Subject: Remote-control fighting robot, next autumn's range

Hello,

We mould and assemble electric toys for a large retail group, which goes over our terms and our returns every year. For its next range it wants a remote-control toy robot in human shape, for children who let two of them fight on hard floors. We plan 100,000 a year.

It should travel at 0.15 m/s or more while its legs swing at least 10 degrees each way, as in walking, and its soles stay flat. Each arm lifts from hanging to level within 1.5 seconds and stays up without drawing current. One hand fires at least four soft-tipped darts, one at a time, none with more than 0.08 J; the other hand lights up. It has lit eyes and sound, and answers to our existing 2.4 GHz handset, a wave of the hand, a touch on head or shoulders, and a push button on the chest.

Standing with its arms down it must fit a space 340 mm wide, 140 deep and 370 high, and weigh no more than 1.25 kg. It runs for 50 minutes on a 3.7 V rechargeable supply, charged by the micro-USB lead we pack, whose plug body is up to 10.6 x 8.5 mm.

Most returns come from arms forced by hand and robots pushed along the floor. Both must do no harm. It must not tip as it starts or stops, even with both arms raised, and a foot must take 70 N sideways or fore and aft. It will often fall on its face. EN 71-1 applies, and no wire may show.

Our moulds open in one line, with one slide at most, and our benches assemble by hand with screwdrivers.

Regards

The designer's answer:

## What the brief asks of the joints

Three loads settle most sizes.

- **Arm.** The heavier arm is estimated at 125 g. With all of it 75 mm from the shoulder axis, it needs 0.125 × 9.81 × 0.075 × cos 21° = 0.086 N m.
- **Foot pulled sideways.** The hip is 155 mm above the sole: 70 × 155 = 10.9 N m.
- **Foot pulled fore and aft.** The knee is 98.5 mm up: 70 × 98.5 = 6.9 N m.

A child can force any driven joint harder than a small motor can, so every gear train that a hand can reach needs a slip.

## Rolling, and looking as if it walks

| Choice | Taken | Weighed against it | Why that loses |
|---|---|---|---|
| Gait | Wheels in the feet, unpowered hips | True walking | Standing on one foot, 50 mm off the middle, takes 1.25 × 9.81 × 0.05 = 0.61 N m, five times what our arm drive gives |
| Arm drive | Worm and two spur stages | Spur gears only | They run back under the arm's weight, so holding takes current |
| Darts | Five fixed bores, one cam | A release motor for each dart | Five motors and their leads in one forearm |
| Cell | Backpack | A foot | The supply leads would cross hip and knee |
| Leg shells | Inner and outer halves | Front and rear halves | Pivots and axles run across; their bores would need slides |

One foot's wheels run ahead of the other's, and the legs follow. A rocker in the pelvis ties the thighs in opposite phase. Inside each thigh, 12.2 mm behind its pivots, a link makes a parallelogram with pelvis and shin, which keeps the sole flat. The link's rod ends the swing at 12 degrees in a slot of the thigh.

Two springs of 5.8 N/mm, 19 mm from the rocker's pivot, centre the legs with 2 × 5.8 × 19² × (12.2/31)² = 650 N mm/rad. The body's weight spreads them with an estimated 400, so they return.

## Drives: need against supply

All five drives use a 130-size motor and a single-start worm on a 30-tooth wheel.

| Drive | Reduction | Needs | Gives, running / at limit |
|---|---|---|---|
| Shoulder | 30 × 3 × 3.6 = 324 | 0.086 N m | 0.125 / 0.205 N m |
| Foot | 30 × 25/15 = 50 | 0.73 N at the floor, plus rolling drag | 1.0 / 2.1 N |
| Launcher cam | 324 | about 0.05 N m | 0.067 / 0.25 N m |

The foot's 0.73 N is half of 1.114 kg × 0.5 m/s², plus 0.45 N for a full stride.

The output gear turns in a plain bore of its case, and the arm in a wide bearing at the torso. At 125 rpm the 28 mm wheels give 0.18 m/s.

## Letting a child win

The worms lock, so the slip sits after them. At each shoulder a sprung face clutch starts to lift at an estimated 0.21 N m and clicks over at 0.3. In each driven wheel two pawls ride over notches at about 0.046 N m. They face opposite ways, so pushing forwards and backwards feel alike.

The chest button's four feet land on the main board after 0.5 mm. The switch bottoms as it closes, at 0.25 mm, so it takes a fall before the board's screws, in posts beside the feet: the button needs a stem that gives.

## The 70 N foot

Each leg hangs on a hollow acetal stub, 15 mm across with a 9.7 mm bore: 10,900 / 273 mm³ = 40 MPa, against a yield of about 65. A solid 12 mm stub would see 64.

Fore and aft, the link carries 6,900 / 12.2 = 565 N. Its upper rod, 5 mm thick, stands 20.3 mm out of the block: 565 × 20.3 / 12.3 = 930 MPa, so it is a hardened shaft, whose grade must yield above that. The link's eye, with about 20 mm² beside the hole, sees 28 MPa in ABS, against a yield of about 40.

## Five darts round one cam

The tip cups are 9.6 mm across. On a 9 mm radius five bores stand 10.6 mm apart; six would stand 9 mm apart and clash. Pushing a dart home compresses its spring by 18.5 mm at 0.205 N/mm, which stores 0.035 J. Five sprung fingers of one moulding hold the darts. The cam bends each outward by 4 mm in turn, then parks at a switch.

## Materials and moulds

At 100,000 a year nearly everything is injection moulded. Shells have 2 mm walls, 1 degree of draft and 1.2 mm ribs, and bosses stand in the direction of opening. Only the hollow behind the crown and the worm's bore need a slide.

| Pieces | Material | Process |
|---|---|---|
| Body shells, soles, gear cases, trims, thigh links, launcher housing, barrel, muzzle | ABS: stiff, takes tapping screws | Injection moulding |
| Pelvis block, rocker, gears, worms, clutches, latch, cam, wheels, idlers | Acetal: slides and springs | Injection moulding |
| Visor, eye lens, sensor window, chest button and lenses | PC: clear, tough | Injection moulding |
| Dome, darts | PP | Injection moulding |
| Tyres, dart tips | TPE | Injection moulding; tips over the dart |
| Springs | Spring steel | Coiled |
| Axles | Steel C10C | Cut from wire, knurled, plated |
| Five boards | FR4 | Etched, reflowed |

Bought: motors, a 600 mAh pouch cell, a 28 mm speaker, switches, the micro-USB socket, steel pins, rod and washers, touch foil, foam tape, sleeving, and 81 tapping screws.

## Current and leads

The shoulder motors are held to 0.67 A and the foot motors to 0.61 A. With 0.3 A for logic, light and sound, all four starting take 2.86 A, only 5% under the slide switch's 3 A and partly estimated, so the controller must stagger the starts. The launcher fires only while they rest.

Nine leads plug into the main board. They run inside the neck, in slack loops through the hollow shoulders, and down the legs through slots that pass their plugs. Head and sensor plugs have six and seven ways and cannot be swapped. The two foot plugs are alike, and so are the two shoulder plugs, so the final test must catch a mix-up.

## Building and opening it

Gearboxes come first, then legs, arms and head front. The front torso shell lies face down; board, arms, head front, front pelvis cover and legs are laid in, and all leads go in from above. The rear shells close it with screws from behind. Cell, power board and backpack follow. To change the cell, take off the backpack (four screws), the power board (two) and the strap (two).

## Against the brief

| Target | Verdict |
|---|---|
| 340 × 140 × 370 mm | Met: 307 × 124 × 330 |
| 1.25 kg | Met: 1.114 kg |
| 0.15 m/s | Met at 3.7 V: 0.15 with the feet at 0.18 and 0.12, which swings the legs fully in 24/30 = 0.8 s; to be tested on a nearly empty cell |
| Legs 10 degrees, soles flat | Met: 12 degrees; play in the links lets the body nod by just under 1 degree |
| Arm level in 1.5 s, held unpowered | Met: level at 98 degrees, 98/88 = 1.1 s; the worm holds, its lead of 5.7 degrees being under the 7.4 of an estimated friction of 0.13 |
| Four darts, 0.08 J | Met: five, 0.035 J stored. Single shots not shown: the timed stops between them are to be tested, with a switch point for each dart |
| 50 minutes | To be tested; gliding at 0.6 A gives 60, and arm work shortens it; over 0.72 A on average needs a larger cell |
| Micro-USB lead | In doubt: the dish clears the plug by 0.2 mm a side, but the socket has as much play in its window; the dish must be widened |
| Forced arm, pushed robot | To be tested; both slips depend on friction, and the lugs that end a forced arm's turn are to be worked out |
| No tipping | To be tested; estimated limit 0.75 m/s² with arms up, ramp 0.5 |
| 70 N at a foot | To be tested; stub and eye stay below yield, notches left out |
| Falls, EN 71-1 | To be tested once the chest button's stem gives, including the loose dart in the small-parts cylinder |
| Handset, gesture, touch, button, lights, sound | Handset missed: the model has no receiver, which must match the handset's radio. Question to the buyer, to be answered before the main board is laid out: which radio chip and protocol does the handset use? The receiver and a place for its aerial follow from that. All others provided, range and response to be tested |
| No visible wires | Open: leads run inside, but the gap beside the link behind each knee may bare the foot's lead; the thigh needs a screen there |
| Moulds and benches | Moulds met: one slide at most. Benches partly: beside screwdrivers they need a hand press, glue and a soldering iron. Question to the buyer, to be answered before the assembly line is planned: can the benches take these, or should the pressed, glued and soldered groups be bought in ready-made, at a higher price? |

These weak spots remain; the shoulder motors' limit and the cam must still change:

- The shoulder clutch lifts only just above the motor's limit, so one with less friction than estimated may slip early. That limit must come down toward the 0.086 N m needed.
- The tilted shoulder axis points a level arm about 23 degrees inward.
- Arm positions other than hanging are timed, not measured, and so are the cam's stops between darts, as its switch closes once a turn. They drift with the cell's voltage, so the cam must close it at each dart.
- The soles clear the floor by 1.4 mm, which suits hard floors only.

design.py (build123d, millimetres) builds the pieces and their assembly, and ends with product, the parts list, where each made piece names the folder of its shop programs. Its other words: bodies: what moves as one, the first standing still; joins: how the copies of a body hold; joints: a tree, each at 0 in the pose drawn; stops: copies that meet at the end of a range; loops: pins that close a linkage; couples: gears, screws, belts and cables; followers: pushed along until they touch; rolls: how it runs on the floor; springs: their two ends; cables: drawn only; order: each copy with the way it comes from, and how far; show: about six seconds of the product at work; along: threaded on before the wire is fixed; bends: pressed aside as the other moves; limbs: a latch, tab or flap that bends as part of its piece; yearly: how many are made in a year; spec: the ratings, loads, sizes and flows of such a product; drives: what moves each axis; tools: tool points with their payload. Part 1 of 4:

FILE: design.py
"""Every half shell is built on its parting plane, with X across, Y the height above the floor and Z the way out of
the mould. A skin function gives its outer body less t all round: 0 is the outside, WALL the room inside."""
import math
from functools import cache

from build123d import *


# ---------------------------------------------------------------- mouldings and screws
WALL = 2
RIB = 1.2
DRAFT = 1
PIN_DRAFT = 0.6  # bosses, ribs and bores
SHUT_OFF = 3.2  # where steel shuts on steel
PLAY = 0.2  # between mouldings
STRETCH = 0.97  # a tyre's bore, to its rim
FAR = 60  # beyond the deepest shell
FRONT, REAR = "front", "rear"
OUTER, INNER = "outer", "inner"
SCREW_D, SCREW_HEAD_D, SCREW_HEAD_H = 2.3, 4.4, 1.9  # pan-head tapping screw
SCREW_L, LONG_SCREW_L = 8, 12
PILOT_D, PILOT_DEEP, CLEAR_D = 1.8, 18, 2.6
BOSS_D, SPIGOT_H = 4.8, 0.8  # the boss's tip is the pilot that locates the other half
WELL_D, WELL_BOSS_D, WELL_FLOOR = 4.9, 7.4, 2.4
ROUND_BOW = ((1, 0), (1, 0.45), (0.765, 0.9), (0.295, 1.2))  # control points of a quarter ellipse
SECTIONS = 20
BEVEL, BEVEL_STEP = 38, 11  # the edge of an armour plate


def both(half):
    """A symmetric outline from its +X half."""
    return [*half, *((-x, y) for x, y in reversed(half) if x)]


def pairs(spots):
    return [(side * x, y) for x, y in spots for side in (1, -1)]


def oblong(x0, x1, y0, y1):
    return [(x0, y0), (x1, y0), (x1, y1), (x0, y1)]


def centred(rows):
    return [(height, -half, half, depth, full) for height, half, depth, full in rows]


# ---------------------------------------------------------------- head; hull rows are (height, half width, depth, fullness)
HEAD_Y, HEAD_FLOOR, HEAD_TOP = -4, 277, 330
HEAD_ROWS = {
    FRONT: centred([(HEAD_FLOOR, 19, 22, 0.2), (283, 26, 29, 0.25), (288, 28.3, 30.5, 0.3), (300, 28.7, 31.7, 0.3), (309, 28.5, 30.5, 0.27), (315.5, 27, 23, 0.25)]),
    REAR: centred([(HEAD_FLOOR, 19, 22, 0.2), (283, 26, 26.5, 0.35), (288, 27.8, 27.7, 0.45), (300, 27.3, 28, 0.45), (315.5, 26.8, 28, 0.45)])}
HEAD_SEAM = [(318.4, 0), (319.2, 6.8)]  # over the ears the seam steps forward, to the peak of the crest
# The helmet's tiers: rows of (x, side profile), each point a (height, depth)
BROW = [(4, [(301.4, 5), (302, 31), (305.2, 35.3), (312.8, 32.6), (319, 5)]), (15, [(304.6, 5), (305.2, 28), (308.2, 32.2), (314.6, 29.2), (319, 5)]),
        (23.5, [(307.8, 5), (308.4, 21), (311, 25.2), (316.2, 22), (318.5, 5)]), (28.9, [(309.5, 5), (310.8, 13), (312.4, 15.8), (314, 13.5), (315.5, 5)])]
CROWN = {FRONT: [(4, [(309, -2), (309.6, 28), (316, 27.6), (322, 23), (325.8, 6.8), (326.3, -2)]), (15, [(309, -2), (309.6, 25.3), (316.8, 25), (322, 20.6), (324.8, 6.8), (325.3, -2)]),
                 (24, [(310.4, -2), (311, 18.8), (318.2, 18.4), (321.4, 15.6), (323.8, 6.8), (324.3, -2)]), (28, [(311, -2), (311.6, 14.4), (317.6, 14), (318.6, 13), (320.4, 6.8), (320.9, -2)])],
         REAR: [(4, [(311, -9), (311.6, 13), (320.9, 12), (323.2, 0), (325.8, -6.8), (326.6, -9)]), (24, [(311, -9), (311.6, 13), (319.6, 12), (321.8, 0), (323.8, -6.8), (324.4, -9)]),
                (27.9, [(311, -9), (311.6, 13), (317, 12), (319.3, 0), (320.4, -6.8), (320.8, -9)])]}
CREST = {FRONT: [(300.6, -3), (301.3, 34.5), (309.5, 40.8), (312, 40.7), (316.2, 36), (321.2, 29), (325.2, 21.5), (328.3, 14.3), (HEAD_TOP, 6.8), (HEAD_TOP + 0.5, -3)],
         REAR: [(314, -14), (314.6, 19), (321.8, 18), (323.3, 10.5), (325.2, 1.5), (327.2, -2.8), (HEAD_TOP, -6.8), (HEAD_TOP + 5, -14)]}
CREST_HALF, CREST_DRAFT, CREST_BEVEL = {FRONT: 11.3, REAR: 9.8}, 6, 1.2
VISOR_FRAME = both([(0, 282.2), (13, 282.6), (24.8, 284.6), (24.8, 310.5), (0, 306)])
NAPE_ROWS = centred([(307.5, 28.6, 30.3, 0.45), (317.6, 28.4, 30.3, 0.45), (320.3, 26.2, 28.6, 0.45)])  # the band round the back
HOLLOW, HOLLOW_FLOOR, HOLLOW_DRAFT = [(0, 17.5), (7.8, 17.5), (10.5, 10), (17.8, 10), (17.8, 21.5), (11, 25.3), (0, 26.3)], 315.6, 5  # in the back of the crown, as (x, depth)
CHIN, CHIN_DEEP, CHIN_BACK = oblong(-6.8, 6.8, 271, 280.5), 32, 19
FACE_WINDOW = both([(0, 284.5), (12, 285), (22.8, 286.3), (22.8, 308.3), (15, 305.3), (7.5, 303), (6, 300.5), (0, 300.5)])
EAR_Z, EAR_X, EAR_HOUSING_R, EAR_R, EAR_PROUD = 302, 30.5, 16, 12.2, 3.3
EAR_FLANGE_X, EAR_FLANGE_R, EAR_FLANGE_T = 26.8, 13.3, 1.4
HEAD_SCREWS = pairs([(22.2, 314), (16.5, 281.3)])
VISOR_T, VISOR_LAP, VISOR_BACK = 1.4, 1.2, [(286, 12), (294, 16)]  # the last: (height, depth) where the visor ends at the sides
MASK_T, MASK_DEEP = 1, WALL + VISOR_T + 0.08  # the black plate behind the visor
EYE_DOTS = pairs([(5.8 + 3.2 * i, 291.6 + 2.4 * k) for i in range(4) for k in range(3)])
EYE_DOT_D, EYE_BOX = 1.4, oblong(-17.8, 17.8, 289, 299)
EYE_POSTS, EYE_SEAT, EYE_LENS_T = pairs([(11, 313.5)]), 16, 1.2
EYE_BOARD = oblong(-18, 18, 288.5, 317)
SPEAKER_AT, SPEAKER_SEAT, SPEAKER_D, SPEAKER_H, SPEAKER_OPEN = (0, 298.5), 22, 28, 5, 24
GRILLE_D, GRILLE_PITCH = 2.6, 4.6
FOIL_GAP, FOIL_T = 0.03, 0.12  # touch electrodes
HEAD_FOIL, HEAD_FOIL_SPAN = oblong(10, 17, 318, HEAD_TOP), (8, 18.5)  # under the crown, between two depths

# ---------------------------------------------------------------- torso
WAIST_Z, NECK_R, NECK_STEP_R, NECK_STEP_Z = 190, 17.5, 20.3, 268.5
CHEST_ROWS = {
    FRONT: centred([(192, 27, 37.5, 0.45), (201, 40, 42, 0.45), (209, 46, 44, 0.52), (222, 48.5, 48.5, 0.5), (238, 50, 46.5, 0.45), (250, 48, 42, 0.35), (260, 42, 33, 0.3), (270, 30, 19, 0.2)]),
    REAR: centred([(192, 27, 24, 0.45), (201, 40, 32, 0.5), (209, 46, 35, 0.6), (222, 48.5, 39.5, 0.65), (238, 50, 40, 0.65), (250, 48, 39, 0.55), (260, 42, 33, 0.4), (270, 30, 19, 0.2)])}
CHEST_HEM = {FRONT: both([(0, 193.6), (16.5, 193.6), (26, 198.2), (34, 204.3), (56, 204.3), (56, 280)]), REAR: both([(0, 199), (20, 199), (27, 204.3), (56, 204.3), (56, 280)])}  # the rib cage overhangs the waist
WAIST_ROWS = {FRONT: centred([(WAIST_Z, 34.5, 33, 0.4), (200, 35.3, 34.5, 0.42), (214, 37, 36, 0.42)]),
              REAR: centred([(WAIST_Z, 34.5, 27, 0.35), (200, 35.3, 27.5, 0.35), (214, 37, 29, 0.35)])}
WAIST_RIBS, WAIST_RIB_PROUD = [[(16.5, 190.5), (19.5, 190.5), (40, 198.6), (40, 204), (16.5, 192.8)], [(26, 190.5), (40, 190.5), (40, 195.6)]], 1.8
COLLAR_FOOT, COLLAR_TOP = 255, 275  # the collar's facets run between two outlines of (x, depth) at these heights
COLLAR = {FRONT: ([(32.3, -6), (30.5, 18), (20.5, 38), (0, 40.3)], [(22.7, -6), (22, 10), (14.3, 27), (0, 28.8)]),
          REAR: ([(32.3, -6), (31, 22), (21.5, 32), (0, 33)], [(22.7, -6), (22, 15), (16, 21.5), (0, 22.5)])}
COLLAR_SIDE = {FRONT: [(250, -5), (273.5, -5), (273, 8.5), (263.8, 35), (250, 48)], REAR: [(250, -5), (273.5, -5), (271.7, 45), (250, 45)]}
SCOOP, SCOOP_BACK = both([(0, 266), (15.5, 266), (25, 279)]), 7  # the front of the collar, under the chin
BREASTPLATE, BREASTPLATE_PROUD = both([(0, 219.8), (18.8, 218.8), (28.8, 238.3), (46, 240.5), (35, 266), (24.5, 266), (18.5, 256.5), (0, 256.5)]), 3.8
SIDE_PLATE, SIDE_PLATE_PROUD = both([(0, 223.8), (22, 223.8), (40.5, 225.5), (42, 230.5), (47.5, 232.5), (44.5, 244), (22, 244), (0, 244)]), 2
ARMOUR_EDGE = 18  # the lean of these plates' edges
SHOULDER_BLADES = both([(0, 221), (31, 221), (43, 230), (43.5, 246), (33, 259), (0, 259)])
STERNUM, BELLY_RIDGE = both([(14.3, 213.2), (17.5, 217.5), (17, 224)]), oblong(-14, 14, 190.8, 200)
BELLY_BLACK = both([(0, 204.8), (13, 204.8), (22, 208.5), (31, 214), (24, 218), (15.5, 211.8), (0, 212.3)])
BELLY_BLUE = both([(0, 195.4), (13, 195.4), (24.5, 200.8), (37, 209.6), (31.4, 213.8), (22.1, 208.3), (13, 204.6), (0, 204.6)])
PACK_HALF, PACK_TOP, PACK_BOTTOM, PACK_SEAT, PACK_SEAM = 25, 257, 177, 41.5, 245
PACK_DEEP = (54, 49.8)  # at the bottom, at the top
TORSO_SCREWS = pairs([(22, 263.5), (52, 224), (28.5, 199.5)])
SOCKET_WEB, COLLAR_WEB = oblong(-5, -1.5, -25.3, -22.7), oblong(21.4, 23.8, 264, 272)  # tie the bosses to the socket's face and to the collar
NECK_KEY, WAIST_KEY, KEY_LAP, KEY_T = 9, 12, 3, 2.2  # half widths of the keys that head and pelvis close round
BUTTON_AT, BUTTON_W, BUTTON_H, BUTTON_PROUD, BUTTON_TRAVEL = (0, 238), 15.4, 24, 6.2, 0.25
LENSES, LENS_D, LENS_SEAT, LENS_H = pairs([(15.9, 240.2)]), 7.6, 42.3, 8.7
INSERT_T, INSERT_PEG_D = 1.3, 2.4
BLACK_PEGS, BLUE_PEGS = pairs([(8, 208.5)]), pairs([(8, 200)])
BOARD_T = 1.6
MAIN_BOARD = both([(17, 196.5), (31, 207), (31, 226), (19, 229), (19, 251.5)])
MAIN_SEAT, MAIN_POSTS = 29.1, [*pairs([(14, 248), (13, 229)]), (0, 200.5)]  # four posts stand round the button
BUTTON_FEET, BUTTON_FOOT_D, BUTTON_OVERTRAVEL = pairs([(5.3, 228.4), (5.3, 247.6)]), 2.2, 0.25  # past the switch's travel they land on the board and take a blow
PLUGS = {"supply": (0, 206.5), "left shoulder": (17, 221), "right shoulder": (-17, 221), "left arm": (11.5, 235.5), "right arm": (-11.5, 235.5),
         "left foot": (11, 204), "right foot": (-11, 204), "head": (-0.625, 230.5), "sensors": (0, 213.1)}  # on the back of the main board
EYE_PLUG, SPEAKER_PLUG, FOIL_PAD, SENSOR_PLUG, LAMP_PLUG = (0, 308), (0, 313.5), (16, 305), (0, 178.5), (9, 0)
TACT_W, TACT_BODY, TACT_H, TACT_STEM_D = 6, 3.5, 5, 3.5
PACK_TOP_SCREWS, PACK_FOOT_SCREWS, STRAP_SCREWS = pairs([(19.3, 249.5)]), pairs([(15, 185)]), pairs([(19.6, 222)])
PACK_SCREWS = PACK_TOP_SCREWS + PACK_FOOT_SCREWS
PACK_BOSS_TIP, PACK_WINDOW, PACK_BULKHEAD = 32.5, oblong(-14, 14, 194.5, 211.5), 191.1  # the bulkhead shuts the cell's room above the waist seam
PAD_GAP = 0.35  # between the backpack's seat on the torso or the pelvis and that shell's end
CELL_AT, CELL_W, CELL_L, CELL_T, FOAM_T = (0, 232.5), 30, 41.5, 5, 0.8  # pouch cell 503040
STRAP_W, STRAP_T = 9, 1.2
POWER_BOARD, POWER_POSTS, POWER_SEAT = oblong(-21.8, 21.8, 192.8, 208), pairs([(18.3, 204)]), 42.8  # carries switch and charging socket
CELL_PLUG, POWER_PLUG = (7.5, 204.5), (-4.5, 204.5)  # on its back
SWITCH_AT, SWITCH_BODY, SWITCH_LEVER, SWITCH_TRAVEL, SWITCH_PITCH, SWITCH_PIN_D = (-7.5, 197.5), (12.7, 6.9, 6.4), (4, 3, 4), 4, 4.7, 1.5  # 3 A slide switch
USB_AT, USB_BODY, USB_PLUG = (9, 197.5), (7.6, 2.8, 6), (10.6, 8.5)  # micro-USB B socket, and the largest plug body of that standard
SWITCH_TOP, USB_TOP = (POWER_SEAT + BOARD_T + body[2] for body in (SWITCH_BODY, USB_BODY))

# ---------------------------------------------------------------- pelvis
BELT_Z, PELVIS_HALF, PELVIS_MID = 175.5, 29.3, 169
BELT_ROWS = {FRONT: centred([(BELT_Z, 39.5, 35.5, 0.35), (185, 40, 36, 0.35), (WAIST_Z - PLAY, 37, 33.5, 0.35)]),
             REAR: centred([(BELT_Z, 39.5, 38.5, 0.4), (185, 40, 38, 0.4), (WAIST_Z - PLAY, 37, 32, 0.4)])}
BELT_LIP, BELT_LIP_PROUD = (183.4, 185.3), 0.5
CROTCH_ROWS = {side: [(x, -drop, drop, depth, full) for x, drop, depth, full in ((-34, 26, c, f), (-17, 34.5, b, f), (0, 37, a, f), (17, 34.5, b, f), (34, 26, c, f))]
               for side, (a, b, c, f) in {FRONT: (34, 31.5, 22, 0.15), REAR: (37.5, 36, 30, 0.4)}.items()}
SHIELD = both([(0, 133), (3, 134), (14, 153), (22, 174), (22, 180), (0, 180)])
HIP_PLATES = both([(0, 128), (28, 128), (28, 153), (15, 148), (0, 146)])
SENSOR_FIELD = both([(0, 163), (12.5, 163), (17, 175.2), (0, 175.2)])
SENSOR_Z = 172
SENSORS = [((-9.4, SENSOR_Z), 6.2), ((0, SENSOR_Z), 7.4), ((9.4, SENSOR_Z), 6.2)]  # place and diameter
SENSOR_WINDOW_SEAT, SENSOR_WINDOW_H = 28.4, 7
SENSOR_BOARD, SENSOR_SEAT, SENSOR_POSTS = oblong(-22, 22, 167.5, 182), 18.5, pairs([(18.3, SENSOR_Z)])
PELVIS_SCREWS = [*pairs([(28, 182.6)]), (0, 139.5)]
BLOCK, BLOCK_HALF = [(-12, 148), (-9, 145), (16, 145), (27, 153), (27, 170), (24, 173), (-12, 173)], 26.8
BLOCK_SEAT, BLOCK_SEAT_HALF = [(-9, 147.3), (16, 147.3), (24.6, 153.5), (24.6, 170), (-9, 170)], 29.7
BLOCK_SCREW, BLOCK_EAR_SCREW, BLOCK_EAR = [(16, 165.5)], [(-15.8, 149.5)], oblong(-19.2, -10.6, 146.3, 152.7)
LEG_WIRE_ANGLE, LEG_WIRE_W = 118, 4.8  # the foot's lead crosses the hip here, in a slot that passes its plug
HIP_SWING, HIP_STUB_D, STUB_ROOT, LINK_OFFSET = 12, {INNER: 15, OUTER: 8.8}, 0.7, 12.2  # the stub at the thigh's two hubs; 70 N across a sole bends it with 39 MPa
LINK_PIN_D, LINK_PIN_L, LINK_ROD_L = 5, 40, 126  # 70 N along a sole puts 565 N in the link, so it hangs on steel at both ends
LINK_PLAY, LINK_LEAD_IN, ROD_LAND = 0.1, 0.7, 7  # rod and pin are pressed in, so only the two eyes let the body nod, by under 1 degree
LINK_HALF, LINK_HUB_HALF, LINK_EYE_D, LINK_W = 3, 10.2, 8.6, 6
ROCKER_BEAM, ROCKER_T = [(0, -6.5), (29.3, -2.6), (29.3, 2.6), (22.5, 5), (15.5, 5), (0, 9)], 3.6  # half of it; 130 N/mm at a tip, which bears 2.3 N of the standing weight
ROCKER_TIP_X, ROCKER_HALF, ROCKER_TIP_D, ROCKER_PIN_D, ROCKER_BEARING = 31, 33, 4.6, 5.6, (-0.3, 1.4)
ROCKER_SPRING_X, ROCKER_SPRING_L, ROCKER_SPRING_WIRE, ROCKER_SPRING_D = 19, 9.7, 0.7, 5.2

# ---------------------------------------------------------------- arm; s runs out along the shoulder axis from the torso's face
SHOULDER, SHOULDER_TILT = (49, 248.5), 21
SOCKET_R, RING_W, RING_R, RING_RIDGE = 30.5, 10, 31.8, 7.3
BALL_S, BALL_R = 33, 27.5
ARM_X, ARM_R, ELBOW_BEND, ELBOW_Z = 119, 16, 36.5, 215
COWL_ROWS = [(RING_W + 0.3, -30.5, 30.5, 30.5, 0), (18, -33, 31.5, 32.3, 0.03), (30, -36, 33, 33.5, 0.08), (42, -37, 32, 33, 0.1), (54, -35, 27, 30.5, 0.15), (67, -26, 12, 22, 0.15)]
COWL_MOUTH = [(20, 305), (20, 210), (92, 210), (89.8, 228), (85.5, 244), (97.5, 280), (105, 305)]
HOOD = [(50, 282), (61, 277.5), (75, 276), (88, 277.5), (99, 280.5), (106, 284), (106, 305), (50, 305)]
HOOD_RIDGE, HOOD_RIDGE_HALF = [(53, 283), (96, 283), (101.5, 287), (101.5, 305), (53, 305)], 11
WRIST_Z, CUFF_Z, CUFF_R = 160.5, 219, 18.3
FOREARM_ROWS = [(WRIST_Z + 0.4, 90.5, 148, 27.5, 0.15), (174, 88.5, 149.5, 30, 0.2), (188, 88, 150, 31, 0.22), (202, 89.5, 148.5, 29.7, 0.22), (209, 92, 146, 27, 0.15), (214, 96, 142, 23, 0.1)]
GUARD_ROWS = [(WRIST_Z, 88.5, 152, 29.5, 0.25), (174, 86.5, 152.5, 31.8, 0.3), (188, 86, 152.5, 32.7, 0.32), (214, 90, 149.5, 29.8, 0.38), (236, 96, 143.5, 24, 0.6), (249, 100, 137.5, 20.5, 0.9)]
GUARD_EDGE = [(133.5, 213), (116, 200.3), (116, 178.3), (126.5, 170.8), (130, 155), (160, 155)]
GUARD, GUARD_HOLLOW = [*GUARD_EDGE, (160, 255), (131, 255), (132.5, 218)], [*GUARD_EDGE, (160, 249), (121, 249), (121, 219.5), (133.3, 219.5)]
GUARD_TAB, GUARD_TAB_HALF = [(150.6, WRIST_Z + 1), (152.9, WRIST_Z + 1), (153.4, 177), (150.6, 177)], 8
GUARD_RIBS = [oblong(x, 150, z, z + RIB) for x, z in ((137, 232), (135, 241))]
ARM_PAD = [(81, 165.5), (93, 165.5), (94, 171.5), (103.5, 179), (103.5, 192), (95, 196), (95, 208.5), (81, 208.5)]
JOURNAL_R, JOURNAL_FLANGE_R, JOURNAL_END, JOURNAL_FLANGE_T = 15, 18, -6.5, 4.15  # the flange also carries the stop lug
STOP_LUG, STOP_FACE, STOP_FLANK = (-6.7, -2.7, 14.2, 22.5), 13.3, 22  # a lug (s, s, n, n) that ends a forced turn at 22 degrees back and 112 forward
COUPLING_WALL, COUPLING_SQUARE, ARM_WIRE_N = (4, 7), 12, 11
COWL_PINS, BALL_SCREW = [(30, 16), (24, -15)], (38, 0)  # (s, n)
PIN_HOLE_D = {FRONT: 5.5, REAR: 8.1}  # a screw boss of the piece outside passes through, and keys the two
ELBOW_PIN, ELBOW_END = (ARM_X, 206.3), 200.3
FOREARM_SCREWS = [ELBOW_PIN, (140.5, 204), (142, 169.3), (95.5, 169.3)]
HAND_X, HAND_R, HAND_FLANGE_R, HAND_FLANGE = 118, 21.5, 23.5, (163.4, 165)
DOME_H, DOME_WALL = 16.5, 1.5
LAMP_Z, LAMP_SEAT, LAMP_HALF = 176, 21, 14

# ---------------------------------------------------------------- launcher, about its own axis; Z is the height above the floor
DARTS, DART_CIRCLE, DART_START = 5, 9, 90
HOUSING_FLOOR, HOUSING_FLOOR_R = 143, 19
MUZZLE_Z, MUZZLE_R, COLLAR_END, COLLAR_D = 138.5, 16, 130.5, 8
DART_D, DART_NOSE, DART_TAIL, DART_NECK, DART_NECK_D = 4.4, 108, 162, (157.3, 160.3), 2.7
TIP_D, TIP_CUP_D, TIP_ENDS = 7.4, 9.6, (104, 119)
BORE_D, BARREL_D, BARREL_TOP, LATCH_T = 4.8, 7.4, 171.7, 1.6
FINGER_R, FINGER_T, FINGER_W, FINGER_TOP, HOOK_W = 13.4, 1, 4, 174.6, 2.6
CAM_R, CAM_LIFT, CAM_Z, CAM_T = 12.9, 4.5, 171.9, 3
KEY_POST_R, DOWEL_CIRCLE, DOWEL_D = 3.4, 8.2, 2.5  # the muzzle's post and dowels line up housing, latch and barrel
LAUNCHER_DRIVE_Z = 190.2
DART_SPRING_L, DART_SPRING_WIRE, DART_SPRING_D = 8, 0.35, 4
SPRING_PRESS, SPRING_GRIP, SPRING_PEG_L = 0.09, 1.7, 4

# ---------------------------------------------------------------- gearbox; the output stands at the origin, the motor lies along X in the parting plane
MODULE, BACKLASH, WORM_PLAY = 0.5, 0.1, 0.05
SHIFT = 0.3  # profile shift: out on the ten-tooth pinions, in on their wheels, so that both bear the clutch's slip
WHEEL_TEETH, PINION_TEETH, OUTPUT_TEETH, FOOT_PINION_TEETH, AXLE_TEETH = 30, 10, 36, 15, 25
WORM_PITCH_D, WORM_L, WORM_START = 5, 10, 3
MOTOR_AT, MOTOR_D, MOTOR_FLATS, MOTOR_L, MOTOR_BOSS_D, MOTOR_SHAFT_L = (5.5, -12.8), 20.1, 15.1, 25, 6.1, 9  # motor 130
WORM_REACH = 9  # from the motor's face to the worm wheel
GEAR_W, GEAR_STEP, PINION_L, OUTPUT_Z, OUTPUT_W = 3, 3.7, 7.2, 7.9, 4.4
GEAR_PIN_D, GEAR_PIN_L, OUTPUT_PIN_L, AXLE_D, PRESS = 2, 20, 14, 3, 0.06
CASE = [(-24.6, -20.3), (-20.1, -24.8), (17, -24.8), (24.6, -15), (24.6, 8), (16, 16.4), (-20, 16.4), (-24.6, 12)]
CASE_HUMP = [(-12, -7), (-7, -12), (24.6, -12), (24.6, 8), (16, 16.4), (-12, 16.4)]
CASE_END, CASE_WALL, CASE_HALF, HUMP_TOP, CASE_CORNER = 24.6, 1.6, 9.2, 14.2, 3
CASE_SCREWS = [(13, -21.1), (-17.5, 9.5)]
TENON_Y, TENON_W, TENON_HALF, TENON_L = -4.2, 10, 2.2, 3
OUTPUT_JOURNAL_D, OUTPUT_SHOULDER, HEX_AF, SHANK_D, OUTPUT_END = 9, 15, 5, 4.7, 37
SPLINE_R, SPLINE_W, SPLINE_PLAY = 4.3, 2.2, 0.04  # four splines carry the clutch plate, which does not slide
CLUTCH_R, CLUTCH_HUB_D, CLUTCH_Z, CLUTCH_T = 8.5, 11.2, 22.5, 2.6
CLUTCH_TEETH, CLUTCH_TOOTH, CLUTCH_FLANK, CLUTCH_RIDGE = 6, 1.1, 35, (6.3, 8.2)
COUPLING_FLOOR, COUPLING_END, COUPLING_PLAY = 28, 35.5, 0.1
CLUTCH_SPRING_D, CLUTCH_SPRING_WIRE = 8.4, 1
SHOULDER_DRIVE_S = -25.5
WASHER_D, BIG_WASHER_D, WASHER_T = 9, 12, 0.8
LEAF_Y, LEAF_Z = 13.6, 16.9  # where the arm's tooth meets the switch that marks the hanging arm
LEAF_CREST, LEAF_T, LEAF_PRESS = 4.1, 0.15, 1  # the leaf closes at 0.5; the cam presses it in 1, an arm 1.4 less 0.35 of end float
HOME_Y, HOME_Z = CAM_R + CAM_LIFT - LEAF_PRESS + LEAF_CREST, CAM_Z + CAM_T / 2  # seat of the switch that parks the cam between two latches

# ---------------------------------------------------------------- leg; X runs to the back, hull rows are (height, front, back, half width, fullness)
LEG_X = 50
HIP, KNEE = (8, 156), (0, 98.5)
HIP_R, HIP_INNER_R, HIP_HALF = 19.8, 17.3, {OUTER: 22, INNER: 20}
HOUSING_SEAT, HOUSING_GAP, HOUSING_TURN = 10, 0.8, 82  # the hip housing sits in a recess of the thigh, with its screw and block at that angle
HIP_BLOCK, HIP_BLOCK_SPAN, HIP_SCREW_R = [(11, -14.2), (18.5, -13.5), (22.3, -10), (22.3, 10), (18.5, 13.5), (11, 14.2)], (1, 14.8), 14.3  # about the hip, with X toward the screw
# Thigh rows are (height, front, back, half width of the flat front, half width)
THIGH_ROWS = [(105, -33, 26, 9, 17.5), (116, -34, 30, 8.6, 20), (128, -34, 33.3, 8, 20.5), (141, -31.7, 34.8, 7.2, 20), (152, -25.5, 31.5, 6.4, 17), (162, -15.5, 24, 5.8, 13), (169, -6, 17, 5.4, 10)]
THIGH_BEVEL, THIGH_FLANKS = 3, (0.3, 0.74)  # the facet beside the front; where the flanks meet the side, as shares of the depth
THIGH_HEM, HEM_CHAMFER = [(-36, 113.2), (-30.5, 111.2), (-15, 106.3), (0, 106), (16, 106), (25, 108.6), (36, 112)], 2.6
KNEE_R, KNEE_HALF, TONGUE_R, TONGUE_HALF = 18.7, 26, 17.5, 12.6
CAP_R, CAP_DEEP = 10.7, 2.6
CALF_ROWS = [(56, -22, 29, 25.5, 0.25), (68, -21, 30, 25, 0.3), (79, -19, 28, 23.5, 0.3), (88, -14, 23, 20, 0.3)]
CALF_RIDGE, CALF_RIDGE_HALF = [(12, 52), (27, 55), (32, 62), (33.3, 74), (31.5, 83), (28, 89), (32, 94), (33.5, 101), (32, 106.5), (12, 106.5)], 10.2
ANKLE, ANKLE_R = (1, 47.5), 32.4
SOLE_Z, SOLE_TOP = 1.4, 17
SOLE_ROWS = [(SOLE_Z, -66, 51, 35, 0.42), (7, -69, 54, 38.3, 0.42), (SOLE_TOP, -67.5, 51, 36.4, 0.42)]
FOOT_ROWS = [(15.5, -65.2, 47, 34.1, 0.42), (24, -62, 44, 33.4, 0.35), (35, -56, 41.5, 31, 0.22), (45, -48.5, 37.8, 26.5, 0.08), (53, -40, 31, 19.5, 0), (59.5, -27, 20, 10, 0)]
SOLE_HEEL_ROWS = [(SOLE_Z, -7, 51.5, 36, 0.42), (7, -10, 54.5, 39.5, 0.42), (SOLE_TOP, -7, 51.5, 36.6, 0.42)]
HEEL_ROWS = [(15.5, -4.8, 49.3, 34.3, 0.42), (22, -3, 46.5, 33.8, 0.45), (31, 0, 40.5, 32.2, 0.55), (39, 3, 35, 30, 0.6), (44.5, 6, 30, 28, 0.6)]  # the heel block
INSTEP_STRIP_HALF = 10.5
ARCH, ARCH_HALF, ARCH_LEAN = (1.5, 20), 31.2, 12  # the flat waist in each side of the foot, which leans in toward the ankle
# Knee guard rows are (height, front, half width there and at the crease); wing rows (height, root, half width there, tip, half width there)
KNEE_GUARD_ROWS = [(60, -27.6, 9.4, 10.8), (65, -32, 9.4, 11.8), (70, -35.3, 9.5, 12.4), (77, -38.2, 9.6, 13.2), (86, -39.6, 9.8, 14.6), (95, -39, 9.9, 16), (104, -37, 10, 16.6)]
KNEE_GUARD_CREASE, KNEE_GUARD_BACK, KNEE_GUARD_WALL = -26, -5, 1.7
KNEE_GUARD_SIDE = [(-45, 60.8), (0, 60.8), (0, 103.2), (-20.7, 103), (-23.7, 99.3), (-36.5, 98.3), (-39.6, 95.9), (-45, 90)]  # it rises to a horn on each side of the knee
WING_ROWS = [(64, -25, 11, -19, 12.4), (71, -25.5, 12, -18, 13.6), (78, -25.5, 13, -17, 15.8), (84, -25, 14.3, -15.5, 19), (89, -24.5, 15.5, -14.5, 22.6), (96, -24, 16.5, -14, 27)]
WING_TOP = [(55, -5), (98, -5), (95, 16), (89.5, 22), (55, 32)]
THIGH_SCREWS, HOUSING_SCREW_SEAT = [(-22.5, 132), (26, 132)], 18.2
HIP_WASHER_SEAT, KNEE_STUB_D, HUB_D = 16.2, 8.6, 13
GUARD_PIN = (-12, 72)
SHIN_SCREWS = [(-29.3, 51), (25, 70), (33, 25)]
SOLE_SCREWS, LUG_HALF = [(-58, 9.5), (46, 9.5)], 2
WHEEL_AT, WHEEL_D, RIM_D, WHEEL_W, WHEEL_IN = (-30, 14), 28, 22, 7, 12.6
IDLER_AT, IDLER_D, IDLER_W, IDLER_IN = (33, 7), 14, 6, 3.2
AXLE_L, IDLER_AXLE_L, TYRE_BEAD = 40, 30, 0.4
WHEEL_WEB, WHEEL_HUB, WHEEL_HUB_D = 1.6, 3.4, 6.4
NOTCHES, NOTCH_R, NOTCH_DEEP, PAWL_R, PAWL_T = 12, 8.8, 0.7, 7.65, 1.3  # the slip clutch in each driven wheel
NOTCH_FLANK, NOSE_FLANK, PAWL_ROOT_R = 27, 45, 1  # the notches are flat enough for a pawl that is pushed to ride out
CRADLE_LIP, CRADLE_SLOT = 5, 2.4  # over each tenon of a foot drive, where the robot rests on its wheels; the slot passes the motor's leads


# ================================================================ modelling helpers
def tan(angle):
    return math.tan(math.radians(angle))


def polar(radius, angle, centre=(0, 0)):
    return centre[0] + radius * math.cos(math.radians(angle)), centre[1] + radius * math.sin(math.radians(angle))


def inset(points, t):
    """The polygon with every side moved in by t."""
    ring = [Vector(*p) for p in points]
    turn = math.copysign(1, sum(a.cross(b).Z for a, b in zip(ring, ring[1:] + ring[:1])))
    normals = [Vector(0, 0, turn).cross(b - a).normalized() for a, b in zip(ring, ring[1:] + ring[:1])]
    return [p + (m + n) * (t / (1 + m.dot(n))) for p, m, n in zip(ring, normals[-1:] + normals, normals)]


def foot_of(t):
    """A room reaches a little past the parting plane."""
    return -0.5 if t > 0 else 0


def block(points, top, t=0, bevel=0, radius=0, base=None, draft=DRAFT):
    """A drafted pad on an outline, less t all round, with rounded corners and a bevelled top edge."""
    base, top, bevel = foot_of(t) if base is None else base, top - t, max(bevel - 0.6 * t, 0)
    levels = [(base, 0), (top - bevel, 0), (top, bevel)] if bevel else [(base, 0), (top, 0)]
    rims = []
    for z, extra in levels:
        lean = t + extra + (z - max(base, 0)) * tan(draft)
        rim = Wire.make_polygon([p + Vector(0, 0, z) for p in inset(points, lean)])
        rims.append(rim.fillet_2d(max(radius - lean, 0.5), rim.vertices()) if radius else rim)
    return Solid.make_loft(rims, ruled=True)


def rib(points, tip=0, top=FAR):
    """A rib that grows from its tip toward the shell."""
    return block(points, top, base=tip, draft=-PIN_DRAFT)


def notch(points, depth, draft=DRAFT):
    """An opening in the rim of a half shell."""
    return block(points, depth, base=-2, draft=draft)


def window(points, base=5):
    """A straight cut through the wall."""
    return block(points, FAR, base=base, draft=0)


def wedge(profile, t=0):
    """A side profile of (height, depth), run right across."""
    return Solid.extrude(Face(Wire.make_polygon([(-FAR, p.X, p.Y) for p in inset(profile, t)])), (2 * FAR, 0, 0))


def peg(at, d, z0, z1, draft=0):
    """A round pin along Z, d across at z0; with draft it narrows toward z1."""
    start = Plane((*at, z0), x_dir=(0.6, 0.8, 0), z_dir=(0, 0, z1 - z0))
    length = abs(z1 - z0)
    return Solid.make_cone(d / 2, d / 2 - length * tan(draft), length, start) if draft else Solid.make_cylinder(d / 2, length, start)


def turned(profile, at=(0, 0), angle=None):
    """A profile of (radius, length) revolved about Z, or about a line in the parting plane that runs at an angle."""
    with BuildPart() as body:
        with BuildSketch(Plane.XZ):
            Polygon(*profile, align=None)
        revolve(axis=Axis.Z)
    frame = Plane((*at, 0)) if angle is None else Plane((*at, 0), x_dir=(0, 0, -1), z_dir=(*polar(1, angle), 0))
    return body.part.solid().moved(frame.location)


def roller(at, angle, d, start, end):
    """A plain cylinder that lies in the parting plane."""
    return turned([(0, start), (d / 2, start), (d / 2, end), (0, end)], at, angle)


def ball(at, radius):
    return Solid.make_sphere(radius, Plane((*at, 0), x_dir=(-0.6, -0.8, 0), z_dir=(0, 0, 1)))


def upper(solid, t=0):
    """What lies on the mould's side of the parting plane."""
    return solid.split(Plane.XY.offset(foot_of(t)), keep=Keep.TOP)


def row_at(rows, s):
    """The row at s, on curves through the given rows that never overshoot them."""
    rates = [[(v - u) / (b[0] - a[0]) for u, v in zip(a, b)] for a, b in zip(rows, rows[1:])]
    slopes = [rates[0], *([2 * p * q / (p + q) if p * q > 0 else 0 for p, q in zip(a, b)] for a, b in zip(rates, rates[1:])), rates[-1]]
    k = sum(s > row[0] for row in rows[1:-1])
    step = rows[k + 1][0] - rows[k][0]
    f = (s - rows[k][0]) / step
    return [(1 + 2 * f) * (1 - f) ** 2 * a + f * (1 - f) ** 2 * step * p + f * f * (3 - 2 * f) * b + f * f * (f - 1) * step * q
            for a, b, p, q in zip(rows[k], rows[k + 1], slopes[k], slopes[k + 1])]


def bow(s, x0, x1, depth, full, tilt):
    """One section of a hull: an arch from x0 to x1; full is 0 for an ellipse and 1 for nearly square."""
    quarter = [(u + (1 - u) * full, v + (1.2 - v) * full * bool(v)) for u, v in ROUND_BOW]
    crown = sum(math.comb(7, k) * v for k, (u, v) in enumerate(quarter)) / 64
    points = []
    for u, v in both(quarter):
        rise = (depth + 1) * v / crown
        points.append(Vector((x0 + x1) / 2 + u * ((x1 - x0) / 2 - (rise - 1) * tan(DRAFT)), s + (rise - 1) * tilt, rise - 1))
    return Wire([Edge.make_bezier(*points), Edge.make_line(points[-1], points[0])])


def hull(rows, t=0, ruled=False, open_top=False, coved=False):
    """A smooth half body along Y through rows (y, x0, x1, depth, full), less t all round, with drafted ends."""
    first, last = rows[0][0] + max(t, 0), rows[-1][0] + max(t, 0) * (0.5 if open_top else -1)
    stations = [first, *(row[0] for row in rows[1:-1]), last] if ruled else [first + (last - first) * k / (SECTIONS - 1) for k in range(SECTIONS)]
    sections = []
    for s in stations:
        (_, x0, x1, depth, full), before, after = row_at(rows, s), row_at(rows, s - 0.5), row_at(rows, s + 0.5)
        less = [t * min(math.hypot(1, b - a), 2) for a, b in zip(before, after)]
        tilt = tan(DRAFT) * (first + last - 2 * s) / (last - first)
        sections.append(bow(s, x0 + less[1], x1 - less[2], depth - less[3], full, tilt))
    body = Solid.make_loft(sections, ruled)
    if coved and t == WALL:  # a room's floor is rounded into its wall
        body = body.fillet(WALL / 2, body.faces().sort_by(Axis.Y)[0].edges().sort_by(SortBy.LENGTH)[-1:])
    return upper(body, t)


def across(rows, t=0, draft=DRAFT):
    """A faceted body through rows (x, side profile) and their mirror images, less t all round, with drafted ends."""
    half, sections = rows[-1][0], []
    for x, profile in [*((-x, profile) for x, profile in reversed(rows)), *rows]:
        sections.append(Wire.make_polygon([(x / half * (half - t - p.Y * tan(draft)), p.X, p.Y) for p in inset(profile, t)]))
    return Solid.make_loft(sections, ruled=True)


def height_of(body, at):
    return max((point.Z for point, _ in body.find_intersection_points(Axis((*at, 0), (0, 0, 1)))), default=0)


def bevelled(outline, body, proud):
    """A drafted prism on an outline, whose sides lean in where they rise out of a body."""
    points = [(a[0] + (b[0] - a[0]) * k / steps, a[1] + (b[1] - a[1]) * k / steps)
              for a, b in zip(outline, outline[1:] + outline[:1]) for steps in [math.ceil(math.dist(a, b) / BEVEL_STEP)] for k in range(steps)]
    edges = []
    for at, inside in zip(points, inset(points, 1)):
        height, inward = height_of(body, at), inside - Vector(at)
        low, high, lean = max(height, 8) - 1.5, max(height, 8) + proud + 1.5, tan(BEVEL if height > 8 else DRAFT)
        foot, top = -1.5 * lean, (proud + 1.5) * lean
        edges.append([Vector(*at, z) + inward * offset for z, offset in ((-2, foot - low * tan(DRAFT)), (low, foot), (high, top), (FAR, top + (FAR - high) * tan(DRAFT)))])
    return Solid.make_loft([Wire.make_polygon(level) for level in zip(*edges)], ruled=True)


def panel(rows, proud, outline, place=Location()):
    """An armour plate that stands proud of a hull within an outline, with a bevelled edge."""
    return place * hull(rows, -proud) & bevelled(outline, place * hull(rows), proud)


def armour(rows, proud, outline, t=0):
    """A high plate on a hull, with one crisp facet along each side of its outline, less t all round."""
    middle, reach, edges = hull(rows, -proud / 2), proud / 2 + 4, []
    for at, inside in zip(outline, inset(outline, 1)):
        height, inward, lean = max(height_of(middle, at), 12), inside - Vector(at), reach * tan(ARMOUR_EDGE)
        levels = ((-2, -lean - height * tan(DRAFT)), (height - reach, -lean), (height + reach, lean), (FAR + 5, lean + (FAR - height) * tan(DRAFT)))
        edges.append([Vector(*at, z) + inward * (offset + 1.2 * t) for z, offset in levels])
    return hull(rows, t - proud) & Solid.make_loft([Wire.make_polygon(level) for level in zip(*edges)], ruled=True)


def skin_of(bodies, t=0, recesses=()):
    """The bodies joined, on the mould's side of the parting plane."""
    with BuildPart() as skin:
        add(bodies[0])
        add(bodies[1:])
        if recesses:
            add(recesses, mode=Mode.SUBTRACT)
        split(bisect_by=Plane.XY.offset(foot_of(t)), keep=Keep.TOP)
    return skin.part


def less(body, cuts):
    with BuildPart() as rest:
        add(body)
        add(cuts, mode=Mode.SUBTRACT)
    return rest.part


def mirrored(piece):
    with BuildPart() as other:
        add(piece.mirror(Plane.YZ))
    return other.part


def bosses(spots, d=BOSS_D, tip=-1):
    """Screw bosses, which stand in a shell's room and grow toward its wall."""
    return [peg(at, d, tip, FAR, -PIN_DRAFT) for at in spots]


def spigots(spots):
    """The tips of the bosses, which enter the other half."""
    r = BOSS_D / 2 - 0.1
    return [turned([(0, -SPIGOT_H), (r - 0.3, -SPIGOT_H), (r, 0.3 - SPIGOT_H), (r, 0), (0, 0)], at) for at in spots]


def pilots(spots, room, tip=-SPIGOT_H):
    """Blind holes for tapping screws, cored down to the wall."""
    return [peg(at, PILOT_D + 0.1, tip - 0.1, min(height_of(room, at) - 0.6, tip + PILOT_DEEP), PIN_DRAFT) for at in spots]


def screw_wells(spots, tip=0):
    """The well for the head, the clearance hole, and at the parting plane the seat for the other half's boss."""
    seat = [(CLEAR_D / 2, tip - 1)] if tip else [(BOSS_D / 2, -1), (BOSS_D / 2, SPIGOT_H), (CLEAR_D / 2, SPIGOT_H)]
    floor = tip + WELL_FLOOR
    return [turned([(0, tip - 1), *seat, (CLEAR_D / 2, floor), (WELL_D / 2, floor), (WELL_D / 2 + (FAR - floor) * tan(PIN_DRAFT), FAR), (0, FAR)], at) for at in spots]


def half_shell(outside, room, boss_at=(), well_at=(), standing=(), cuts=(), wall_added=()):
    """The outside less the room, with screw bosses or wells, what else stands in the room, and openings."""
    with BuildPart() as shell:
        add(outside)
        if wall_added:
            add(wall_added)
        add(less(room, [*bosses(boss_at), *bosses(well_at, WELL_BOSS_D), *standing]), mode=Mode.SUBTRACT)
        if boss_at:
            add(spigots(boss_at))
        add([*pilots(boss_at, room), *screw_wells(well_at), *cuts], mode=Mode.SUBTRACT)
    return shell.part


def screwed(side, spots, well_side=REAR):
    """Screws go in from one side: that half has the wells, the other the bosses."""
    return {"well_at" if side == well_side else "boss_at": spots}


def arc_slot(centre, radius, middle, swing, width, z0, z1=FAR):
    """The slot that a pin needs when the piece swings about centre."""
    with BuildPart() as slot:
        with BuildSketch(Plane.XY.offset(z0)):
            SlotArc(Edge.make_three_point_arc(*(polar(radius, middle + a, centre) for a in (-swing, 0, swing))), width)
        extrude(amount=z1 - z0)
    return slot.part


def ring_of(count, radius, start=0, centre=(0, 0)):
    return [polar(radius, start + 360 * k / count, centre) for k in range(count)]


# ================================================================ skins
def on_shoulder(s, n=0):
    """The point s along the shoulder axis and n above it."""
    return polar(n, SHOULDER_TILT + 90, polar(s, SHOULDER_TILT, SHOULDER))


def about_shoulder(profile):
    return turned(profile, SHOULDER, SHOULDER_TILT)


def with_twin(solids):
    return [*solids, *(solid.mirror(Plane.YZ) for solid in solids)]


def beyond_seam(side, t=0):
    """What lies on the other half's side of the head's stepped seam; a room reaches a little past it."""
    (low, _), (high, step), way, foot = *HEAD_SEAM, 1 if side == FRONT else -1, foot_of(t)
    return wedge([(250, foot), (low + way * -foot, foot), (high + way * -foot, way * step + foot), (350, way * step + foot), (350, -20), (250, -20)])


def crest(side, t=0):
    half, profile = CREST_HALF[side], CREST[side]
    bevelled_edge = [(p.X, p.Y) for p in inset(profile, CREST_BEVEL)]
    return across([(half, profile)], t, CREST_DRAFT) if t else across([(half - CREST_BEVEL, profile), (half, bevelled_edge)], 0, CREST_DRAFT)


def crown_hollow(t=0):
    """Formed by a slide from above. Its floor runs on to the shell's back and sides, so that the core leaves."""
    outline = [*HOLLOW[:3], (FAR, HOLLOW[2][1]), (FAR, FAR), (0, FAR)] if t else HOLLOW
    pocket = block([(x, -depth) for x, depth in both(outline)], HEAD_TOP - HOLLOW_FLOOR + 18, -t, base=-t, draft=-HOLLOW_DRAFT)
    return Pos(Y=HOLLOW_FLOOR) * Rot(X=-90) * pocket & wedge([(HOLLOW_FLOOR - t + 1, 0), (HOLLOW_FLOOR - t, FAR), (360, FAR), (360, 0)])

@cache
def head_skin(t, side):
    rows, ear, end, bevel = HEAD_ROWS[side], EAR_HOUSING_R - t, EAR_X - t, 1.5 - 0.6 * t
    bodies = [turned([(r, x) for x, r in both([(end + 0.8, 0), (end - 0.1, ear - bevel), (end - 0.1 - bevel, ear)])], (0, EAR_Z), 0), across(CROWN[side], t), crest(side, t)]
    if side == FRONT:
        bodies += [across(BROW[:-1] if t else BROW, t), block(CHIN, CHIN_DEEP, t, bevel=1.5)]
        # the chin's room opens into the head's; outside, a lip frames the visor
        bodies.append(block(oblong(CHIN[0][0] - 0.5, CHIN[1][0] + 0.5, HEAD_FLOOR - 3, HEAD_FLOOR + 7), CHIN_DEEP - 6, t) if t else hull(rows, -0.8) & block(VISOR_FRAME, FAR, base=-1))
    else:
        bodies.append(hull([(NAPE_ROWS[0][0] + 0.7 * t, *NAPE_ROWS[0][1:]), *NAPE_ROWS[1:]], t, ruled=True))
    with BuildPart() as skin:
        add(hull(rows, t))
        add(bodies)
        add(beyond_seam(side, t), mode=Mode.SUBTRACT)
        if side == REAR:
            add(crown_hollow(t), mode=Mode.SUBTRACT)
    return skin.part


def pack_seat(low, high, t):
    """The backpack's side walls run on to the body, between two heights."""
    whole = block(oblong(-PACK_HALF, PACK_HALF, PACK_BOTTOM, PACK_TOP), PACK_SEAT, t, radius=5, draft=PIN_DRAFT)
    return whole & block(oblong(-FAR, FAR, low, high), FAR, t, base=-1, draft=PIN_DRAFT)


def collar(side, t):
    rims = [Wire.make_polygon([(p.X, height, p.Y) for p in inset(both(outline), 1.1 * t)]) for height, outline in zip((COLLAR_FOOT - t, COLLAR_TOP), COLLAR[side])]
    return Solid.make_loft(rims, ruled=True) & wedge(COLLAR_SIDE[side], t)


@cache
def torso_skin(t, side):
    rows, waist = CHEST_ROWS[side], WAIST_ROWS[side]
    socket = about_shoulder([(0, -30), (SOCKET_R - 2.5 - t, -30), (SOCKET_R - t, -1 - t), (SOCKET_R - 1 - t, -0.6 - t), (0, 0.6 - t)])
    neck_top, step = HEAD_FLOOR - PLAY - t, NECK_STEP_Z - t
    neck = turned([(0, 258), (NECK_STEP_R - t, 258), (NECK_STEP_R - t, step - 1), (NECK_STEP_R - 0.7 - t, step - 0.2), (NECK_R - t, step), (NECK_R - t, neck_top - 0.8), (0, neck_top)], angle=90)
    bodies = [hull(rows, t) & block(CHEST_HEM[side], FAR, t, base=-1), hull(waist, t), *with_twin([socket]), collar(side, t)]
    if side == REAR:
        bodies.append(pack_seat(WAIST_Z + PAD_GAP, PACK_TOP + 5, t))
    else:
        bodies.append(armour(rows, BREASTPLATE_PROUD, BREASTPLATE, t))
    if not t:
        bodies += with_twin([hull(waist, -WAIST_RIB_PROUD) & block(outline, FAR, t=-0.2, base=-1, draft=PIN_DRAFT) for outline in WAIST_RIBS])
        bodies += [panel(rows, 1, SHOULDER_BLADES)] if side == REAR else [armour(rows, SIDE_PLATE_PROUD, SIDE_PLATE), armour(rows, 1.7, STERNUM), panel(waist, 1.2, BELLY_RIDGE)]
    scoop = [block(SCOOP, FAR, -t, base=SCOOP_BACK - t, draft=-1.5)] if side == FRONT else []
    return skin_of([skin_of(bodies, t, scoop), neck], t)


@cache
def pelvis_skin(t, side):
    lying = Pos(0, PELVIS_MID) * Rot(Z=90)
    sides = block(oblong(-PELVIS_HALF, PELVIS_HALF, 120, 183 + t), FAR, t, base=-1, draft=PIN_DRAFT)
    bodies = [hull(BELT_ROWS[side], t, ruled=True), lying * hull(CROTCH_ROWS[side], t) & sides]
    if side == REAR:
        bodies.append(pack_seat(PACK_BOTTOM - 5, WAIST_Z - PLAY - PAD_GAP, t))
    if not t:
        bodies += [panel(CROTCH_ROWS[side], 1.8, SHIELD, lying), panel(CROTCH_ROWS[side], 0.9, HIP_PLATES, lying)]
        _, x0, x1, depth, full = BELT_ROWS[side][1]
        bodies.append(hull([(z, x0 - BELT_LIP_PROUD, x1 + BELT_LIP_PROUD, depth + BELT_LIP_PROUD, full) for z in BELT_LIP], ruled=True))
    field = [window(SENSOR_FIELD, 20) - lying * hull(CROTCH_ROWS[side], -1.1)] if side == FRONT and not t else []
    return skin_of(bodies, t, field)


@cache
def cowl_skin(t):
    along = Pos(*SHOULDER) * Rot(Z=SHOULDER_TILT - 90)
    rows = [(s, -top, -bottom, depth, full) for s, bottom, top, depth, full in COWL_ROWS]
    seat = RING_R - 3.5 - t
    bodies = [along * hull(rows, t) & block(COWL_MOUTH, FAR, t, base=-1), along * hull(rows, t - 2) & block(HOOD, FAR, t, base=-1),
              about_shoulder([(0, RING_W - 4.5 + t), (seat - 0.5, RING_W - 3 + t), (seat, RING_W - 2.5 + t), (seat, RING_W + 5), (0, RING_W + 5)])]
    if not t:
        bodies.append(along * hull(rows, -3.3) & block(HOOD_RIDGE, HOOD_RIDGE_HALF, base=-1))
    return skin_of(bodies, t)


def arm_bend(radius):
    """The curved tube from the shoulder ball to the elbow."""
    centre = (ARM_X - ELBOW_BEND, ELBOW_Z, 0)
    section = Face(Wire.make_circle(radius, Plane((ARM_X, ELBOW_Z, 0), x_dir=(0, 0, -1), z_dir=(0, 1, 0))))
    return Solid.revolve(section, 92, Axis(centre, (0, 0, 1)))


@cache
def upper_arm_skin(t):
    journal, arm, past = JOURNAL_R - t, ARM_R - t, 1.5 * t  # a room runs out of both ends, in a cone that the cavity shuts on
    root = about_shoulder([(0, JOURNAL_END - 4 * past), (journal, JOURNAL_END - past), (journal, BALL_S - 15), (0, BALL_S - 15)])
    elbow = turned([(0, ELBOW_END - 4 * past), (arm, ELBOW_END - past), (arm, ELBOW_Z), (0, ELBOW_Z)], (ARM_X, 0), 90)
    return skin_of([ball(on_shoulder(BALL_S), BALL_R - t), arm_bend(arm), root, elbow], t)


@cache
def forearm_skin(t):
    cuff = turned([(0, 206), (CUFF_R - t, 206), (CUFF_R - t, CUFF_Z - 0.5 - t), (0, CUFF_Z + 0.5 - t)], (ARM_X, 0), 90)
    bodies = [hull(FOREARM_ROWS, t), hull(GUARD_ROWS, t) & (block(GUARD_HOLLOW, FAR, WALL + 0.2, base=-1) if t else bevelled(GUARD, hull(GUARD_ROWS[:4], 1.8, open_top=True), 1.8)), cuff]
    if not t:
        bodies += [hull(GUARD_ROWS) & bevelled(ARM_PAD, bodies[0], 2.5), block(GUARD_TAB, GUARD_TAB_HALF, draft=4)]
    return skin_of(bodies, t)


def drum(at, radius, half, t, bevel=2):
    """A joint's housing, seen as a bevelled disc."""
    r, top = radius - t, half - t
    return turned([(0, -1), (r, -1), (r - top * tan(DRAFT), top - bevel), (r - top * tan(DRAFT) - bevel, top), (0, top)], at)


def cap_seat(at, half, t):
    return peg(at, 2 * (CAP_R + t), half - CAP_DEEP - t, FAR)


def lofted(section, rows, t=0, count=12):
    """A smooth body along Y through sections of its rows, whose corners stay creases; its ends are drafted."""
    first, last = rows[0][0] + t, rows[-1][0] - t
    wires = []
    for k in range(count):
        s = first + (last - first) * k / (count - 1)
        tilt = tan(DRAFT) * (first + last - 2 * s) / (last - first)
        wires.append(Wire([(Edge.make_line if len(run) == 2 else Edge.make_three_point_arc)(*((p.X, s + p.Y * tilt, p.Y) for p in run)) for run in section(s, t)]))
    return Solid.make_loft(wires)


def runs(points, bowed=()):
    """The sides of a closed outline: straight from point to point, or an arc through each point in bowed."""
    ends = [k for k in range(len(points)) if k not in bowed]
    return [[*points, points[0]][a:b + 1] for a, b in zip(ends, [*ends[1:], len(points)])]


def thigh_outline(s, t):
    """A flat front with a bevel beside it, flat flanks and a crowned side."""
    (_, front, back, nose, half), before, after = (row_at(THIGH_ROWS, s + step) for step in (0, -0.5, 0.5))
    thicker = [t * (min(math.hypot(1, b - a), 1.6) - 1) for a, b in zip(before, after)]
    front, back, crown = front + thicker[1], back - thicker[2], 0.08 * (half - nose)
    fore, aft = (front + (back - front) * share for share in THIGH_FLANKS)
    bevel, tail = THIGH_BEVEL * (half - nose) / 11.5, nose + 0.5 * (half - nose)
    return inset([(front - 0.2, -5), (front + 0.3, nose), (front + 0.3 + bevel, nose + 1.2 * bevel), (fore, half - crown), ((fore + aft) / 2, half), (aft, half - crown),
                  (back - 0.3 - bevel, tail + 0.6 * bevel), (back - 0.3, tail - 0.6 * bevel), (back + 0.2, -5)], t)


def thigh_hem(body, t):
    """What lies above the hem, whose edge is chamfered all round."""
    sections = []
    for x, hem in THIGH_HEM:
        edge = max(height_of(body, (min(max(x, -33), 27), hem + 2)), 8) - HEM_CHAMFER
        profile = [(hem, -5), (hem + (edge + 5) * tan(DRAFT), edge), (hem + 8.5, edge + 7), (hem + 9, 40), (185, 40), (185, -5)]
        sections.append(Wire.make_polygon([(x, p.X, p.Y) for p in inset(profile, t)]))
    return Solid.make_loft(sections, ruled=True)


@cache
def thigh_hull(t):
    return lofted(lambda s, t: runs(thigh_outline(s, t), [4]), THIGH_ROWS, t)


def housing_recess(t):
    """A ring round the pilot that the hip housing sits on."""
    outer, pilot, floor, top = HIP_R + HOUSING_GAP + t, HIP_INNER_R - t, HOUSING_SEAT - t, HIP_WASHER_SEAT - t
    return turned([(0, top), (pilot - 0.6, top), (pilot - 0.1, top - 0.5), (pilot, floor), (outer, floor), (outer + 0.4, 30), (0, 30)], HIP)


@cache
def thigh_skin(t, side):
    housing = [drum(HIP, HIP_R, HIP_HALF[OUTER], t)] if side == OUTER else [drum(HIP, HIP_INNER_R, HIP_HALF[INNER], t, 0.6), drum(HIP, HIP_R, LINK_HALF + WALL + 0.5, t, 0.6)]
    body = (thigh_hull(t) & thigh_hem(thigh_hull(0), t)) - peg(KNEE, 2 * (KNEE_R + 0.5 + t), TONGUE_HALF - 0.3 - t, FAR, -DRAFT)
    return skin_of([body, *housing, drum(KNEE, TONGUE_R, TONGUE_HALF, t, 0.6)], t, [housing_recess(t)] if side == OUTER else [])


def arch_flat(t, half, lean=0):
    """The recess between toe and heel, half wide at the top of the sole."""
    floor = Plane((0, SOLE_TOP, half), x_dir=(1, 0, 0), z_dir=(0, tan(lean), 1)).offset(-t)
    return block(oblong(ARCH[0] - t, ARCH[1] + t, -5, 50), FAR, base=20, draft=-4).split(floor, keep=Keep.TOP)


def ahead_of(x, behind=False):
    return block(oblong(x, 100, -10, 100) if behind else oblong(-100, x, -10, 100), FAR, base=-1, draft=0)


@cache
def shin_skin(t):
    foot = skin_of([hull(FOOT_ROWS, t, coved=True), hull(HEEL_ROWS, t, coved=True) & ahead_of(sum(ARCH) / 2, behind=True)], t, [arch_flat(t + WALL + 0.3, ARCH_HALF - 0.3, ARCH_LEAN)])
    bodies = [foot, ball(ANKLE, ANKLE_R - t), hull(CALF_ROWS, t), drum(KNEE, KNEE_R, KNEE_HALF, t), block(CALF_RIDGE, CALF_RIDGE_HALF, t, bevel=2)]
    if not t:
        bodies.append(hull(FOOT_ROWS, -0.7) & block(oblong(-70, -24, 20, 58), INSTEP_STRIP_HALF, base=-1))
    return skin_of(bodies, t, [cap_seat(KNEE, KNEE_HALF, t)])


@cache
def sole_skin(t):
    with BuildPart() as skin:
        for rows, behind in ((SOLE_ROWS, False), (SOLE_HEEL_ROWS, True)):
            add((hull(rows, t, ruled=True, open_top=True, coved=True) & ahead_of(sum(ARCH) / 2, behind)) - arch_flat(t, ARCH_HALF))
    return skin.part


def guard_section(s, t):
    """A flat front, and a hollow cheek back to the crease."""
    _, front, nose, cheek = row_at(KNEE_GUARD_ROWS, s)
    crease = max(KNEE_GUARD_CREASE, front + 5)
    hollow = ((front + crease) / 2, (nose + cheek) / 2 - 0.1 * (cheek - nose))
    return runs(inset([(front - 0.6, -5), (front + 0.35, nose), hollow, (crease, cheek), (KNEE_GUARD_BACK - 1, cheek - 0.5), (KNEE_GUARD_BACK, -5)], 1.1 * t), [2])


def wing_section(s, t):
    _, root, low, tip, high = row_at(WING_ROWS, s)
    return runs(inset([(root - 0.5, -4), (root, low - 0.5), (tip, high), (tip + 2, high), (KNEE_GUARD_BACK - 2, low - 2), (KNEE_GUARD_BACK - 1.5, -4)], 1.2 * t))


def between_horns(t=0):
    """The tongue of the thigh passes here."""
    return block(oblong(-24.6 - t, 0, 99.1 - t, 110), TONGUE_HALF + 0.4 + t, base=-2, draft=-DRAFT if t else SHUT_OFF)


@cache
def knee_guard_skin(t):
    bodies = [lofted(guard_section, KNEE_GUARD_ROWS, t) & block(KNEE_GUARD_SIDE, KNEE_HALF, t, base=-1, draft=SHUT_OFF), lofted(wing_section, WING_ROWS, t) & wedge(WING_TOP, t)]
    return skin_of(bodies, t, [peg(KNEE, 2 * (KNEE_R + 0.1 + t), -2, FAR, -2.5), between_horns(t)])
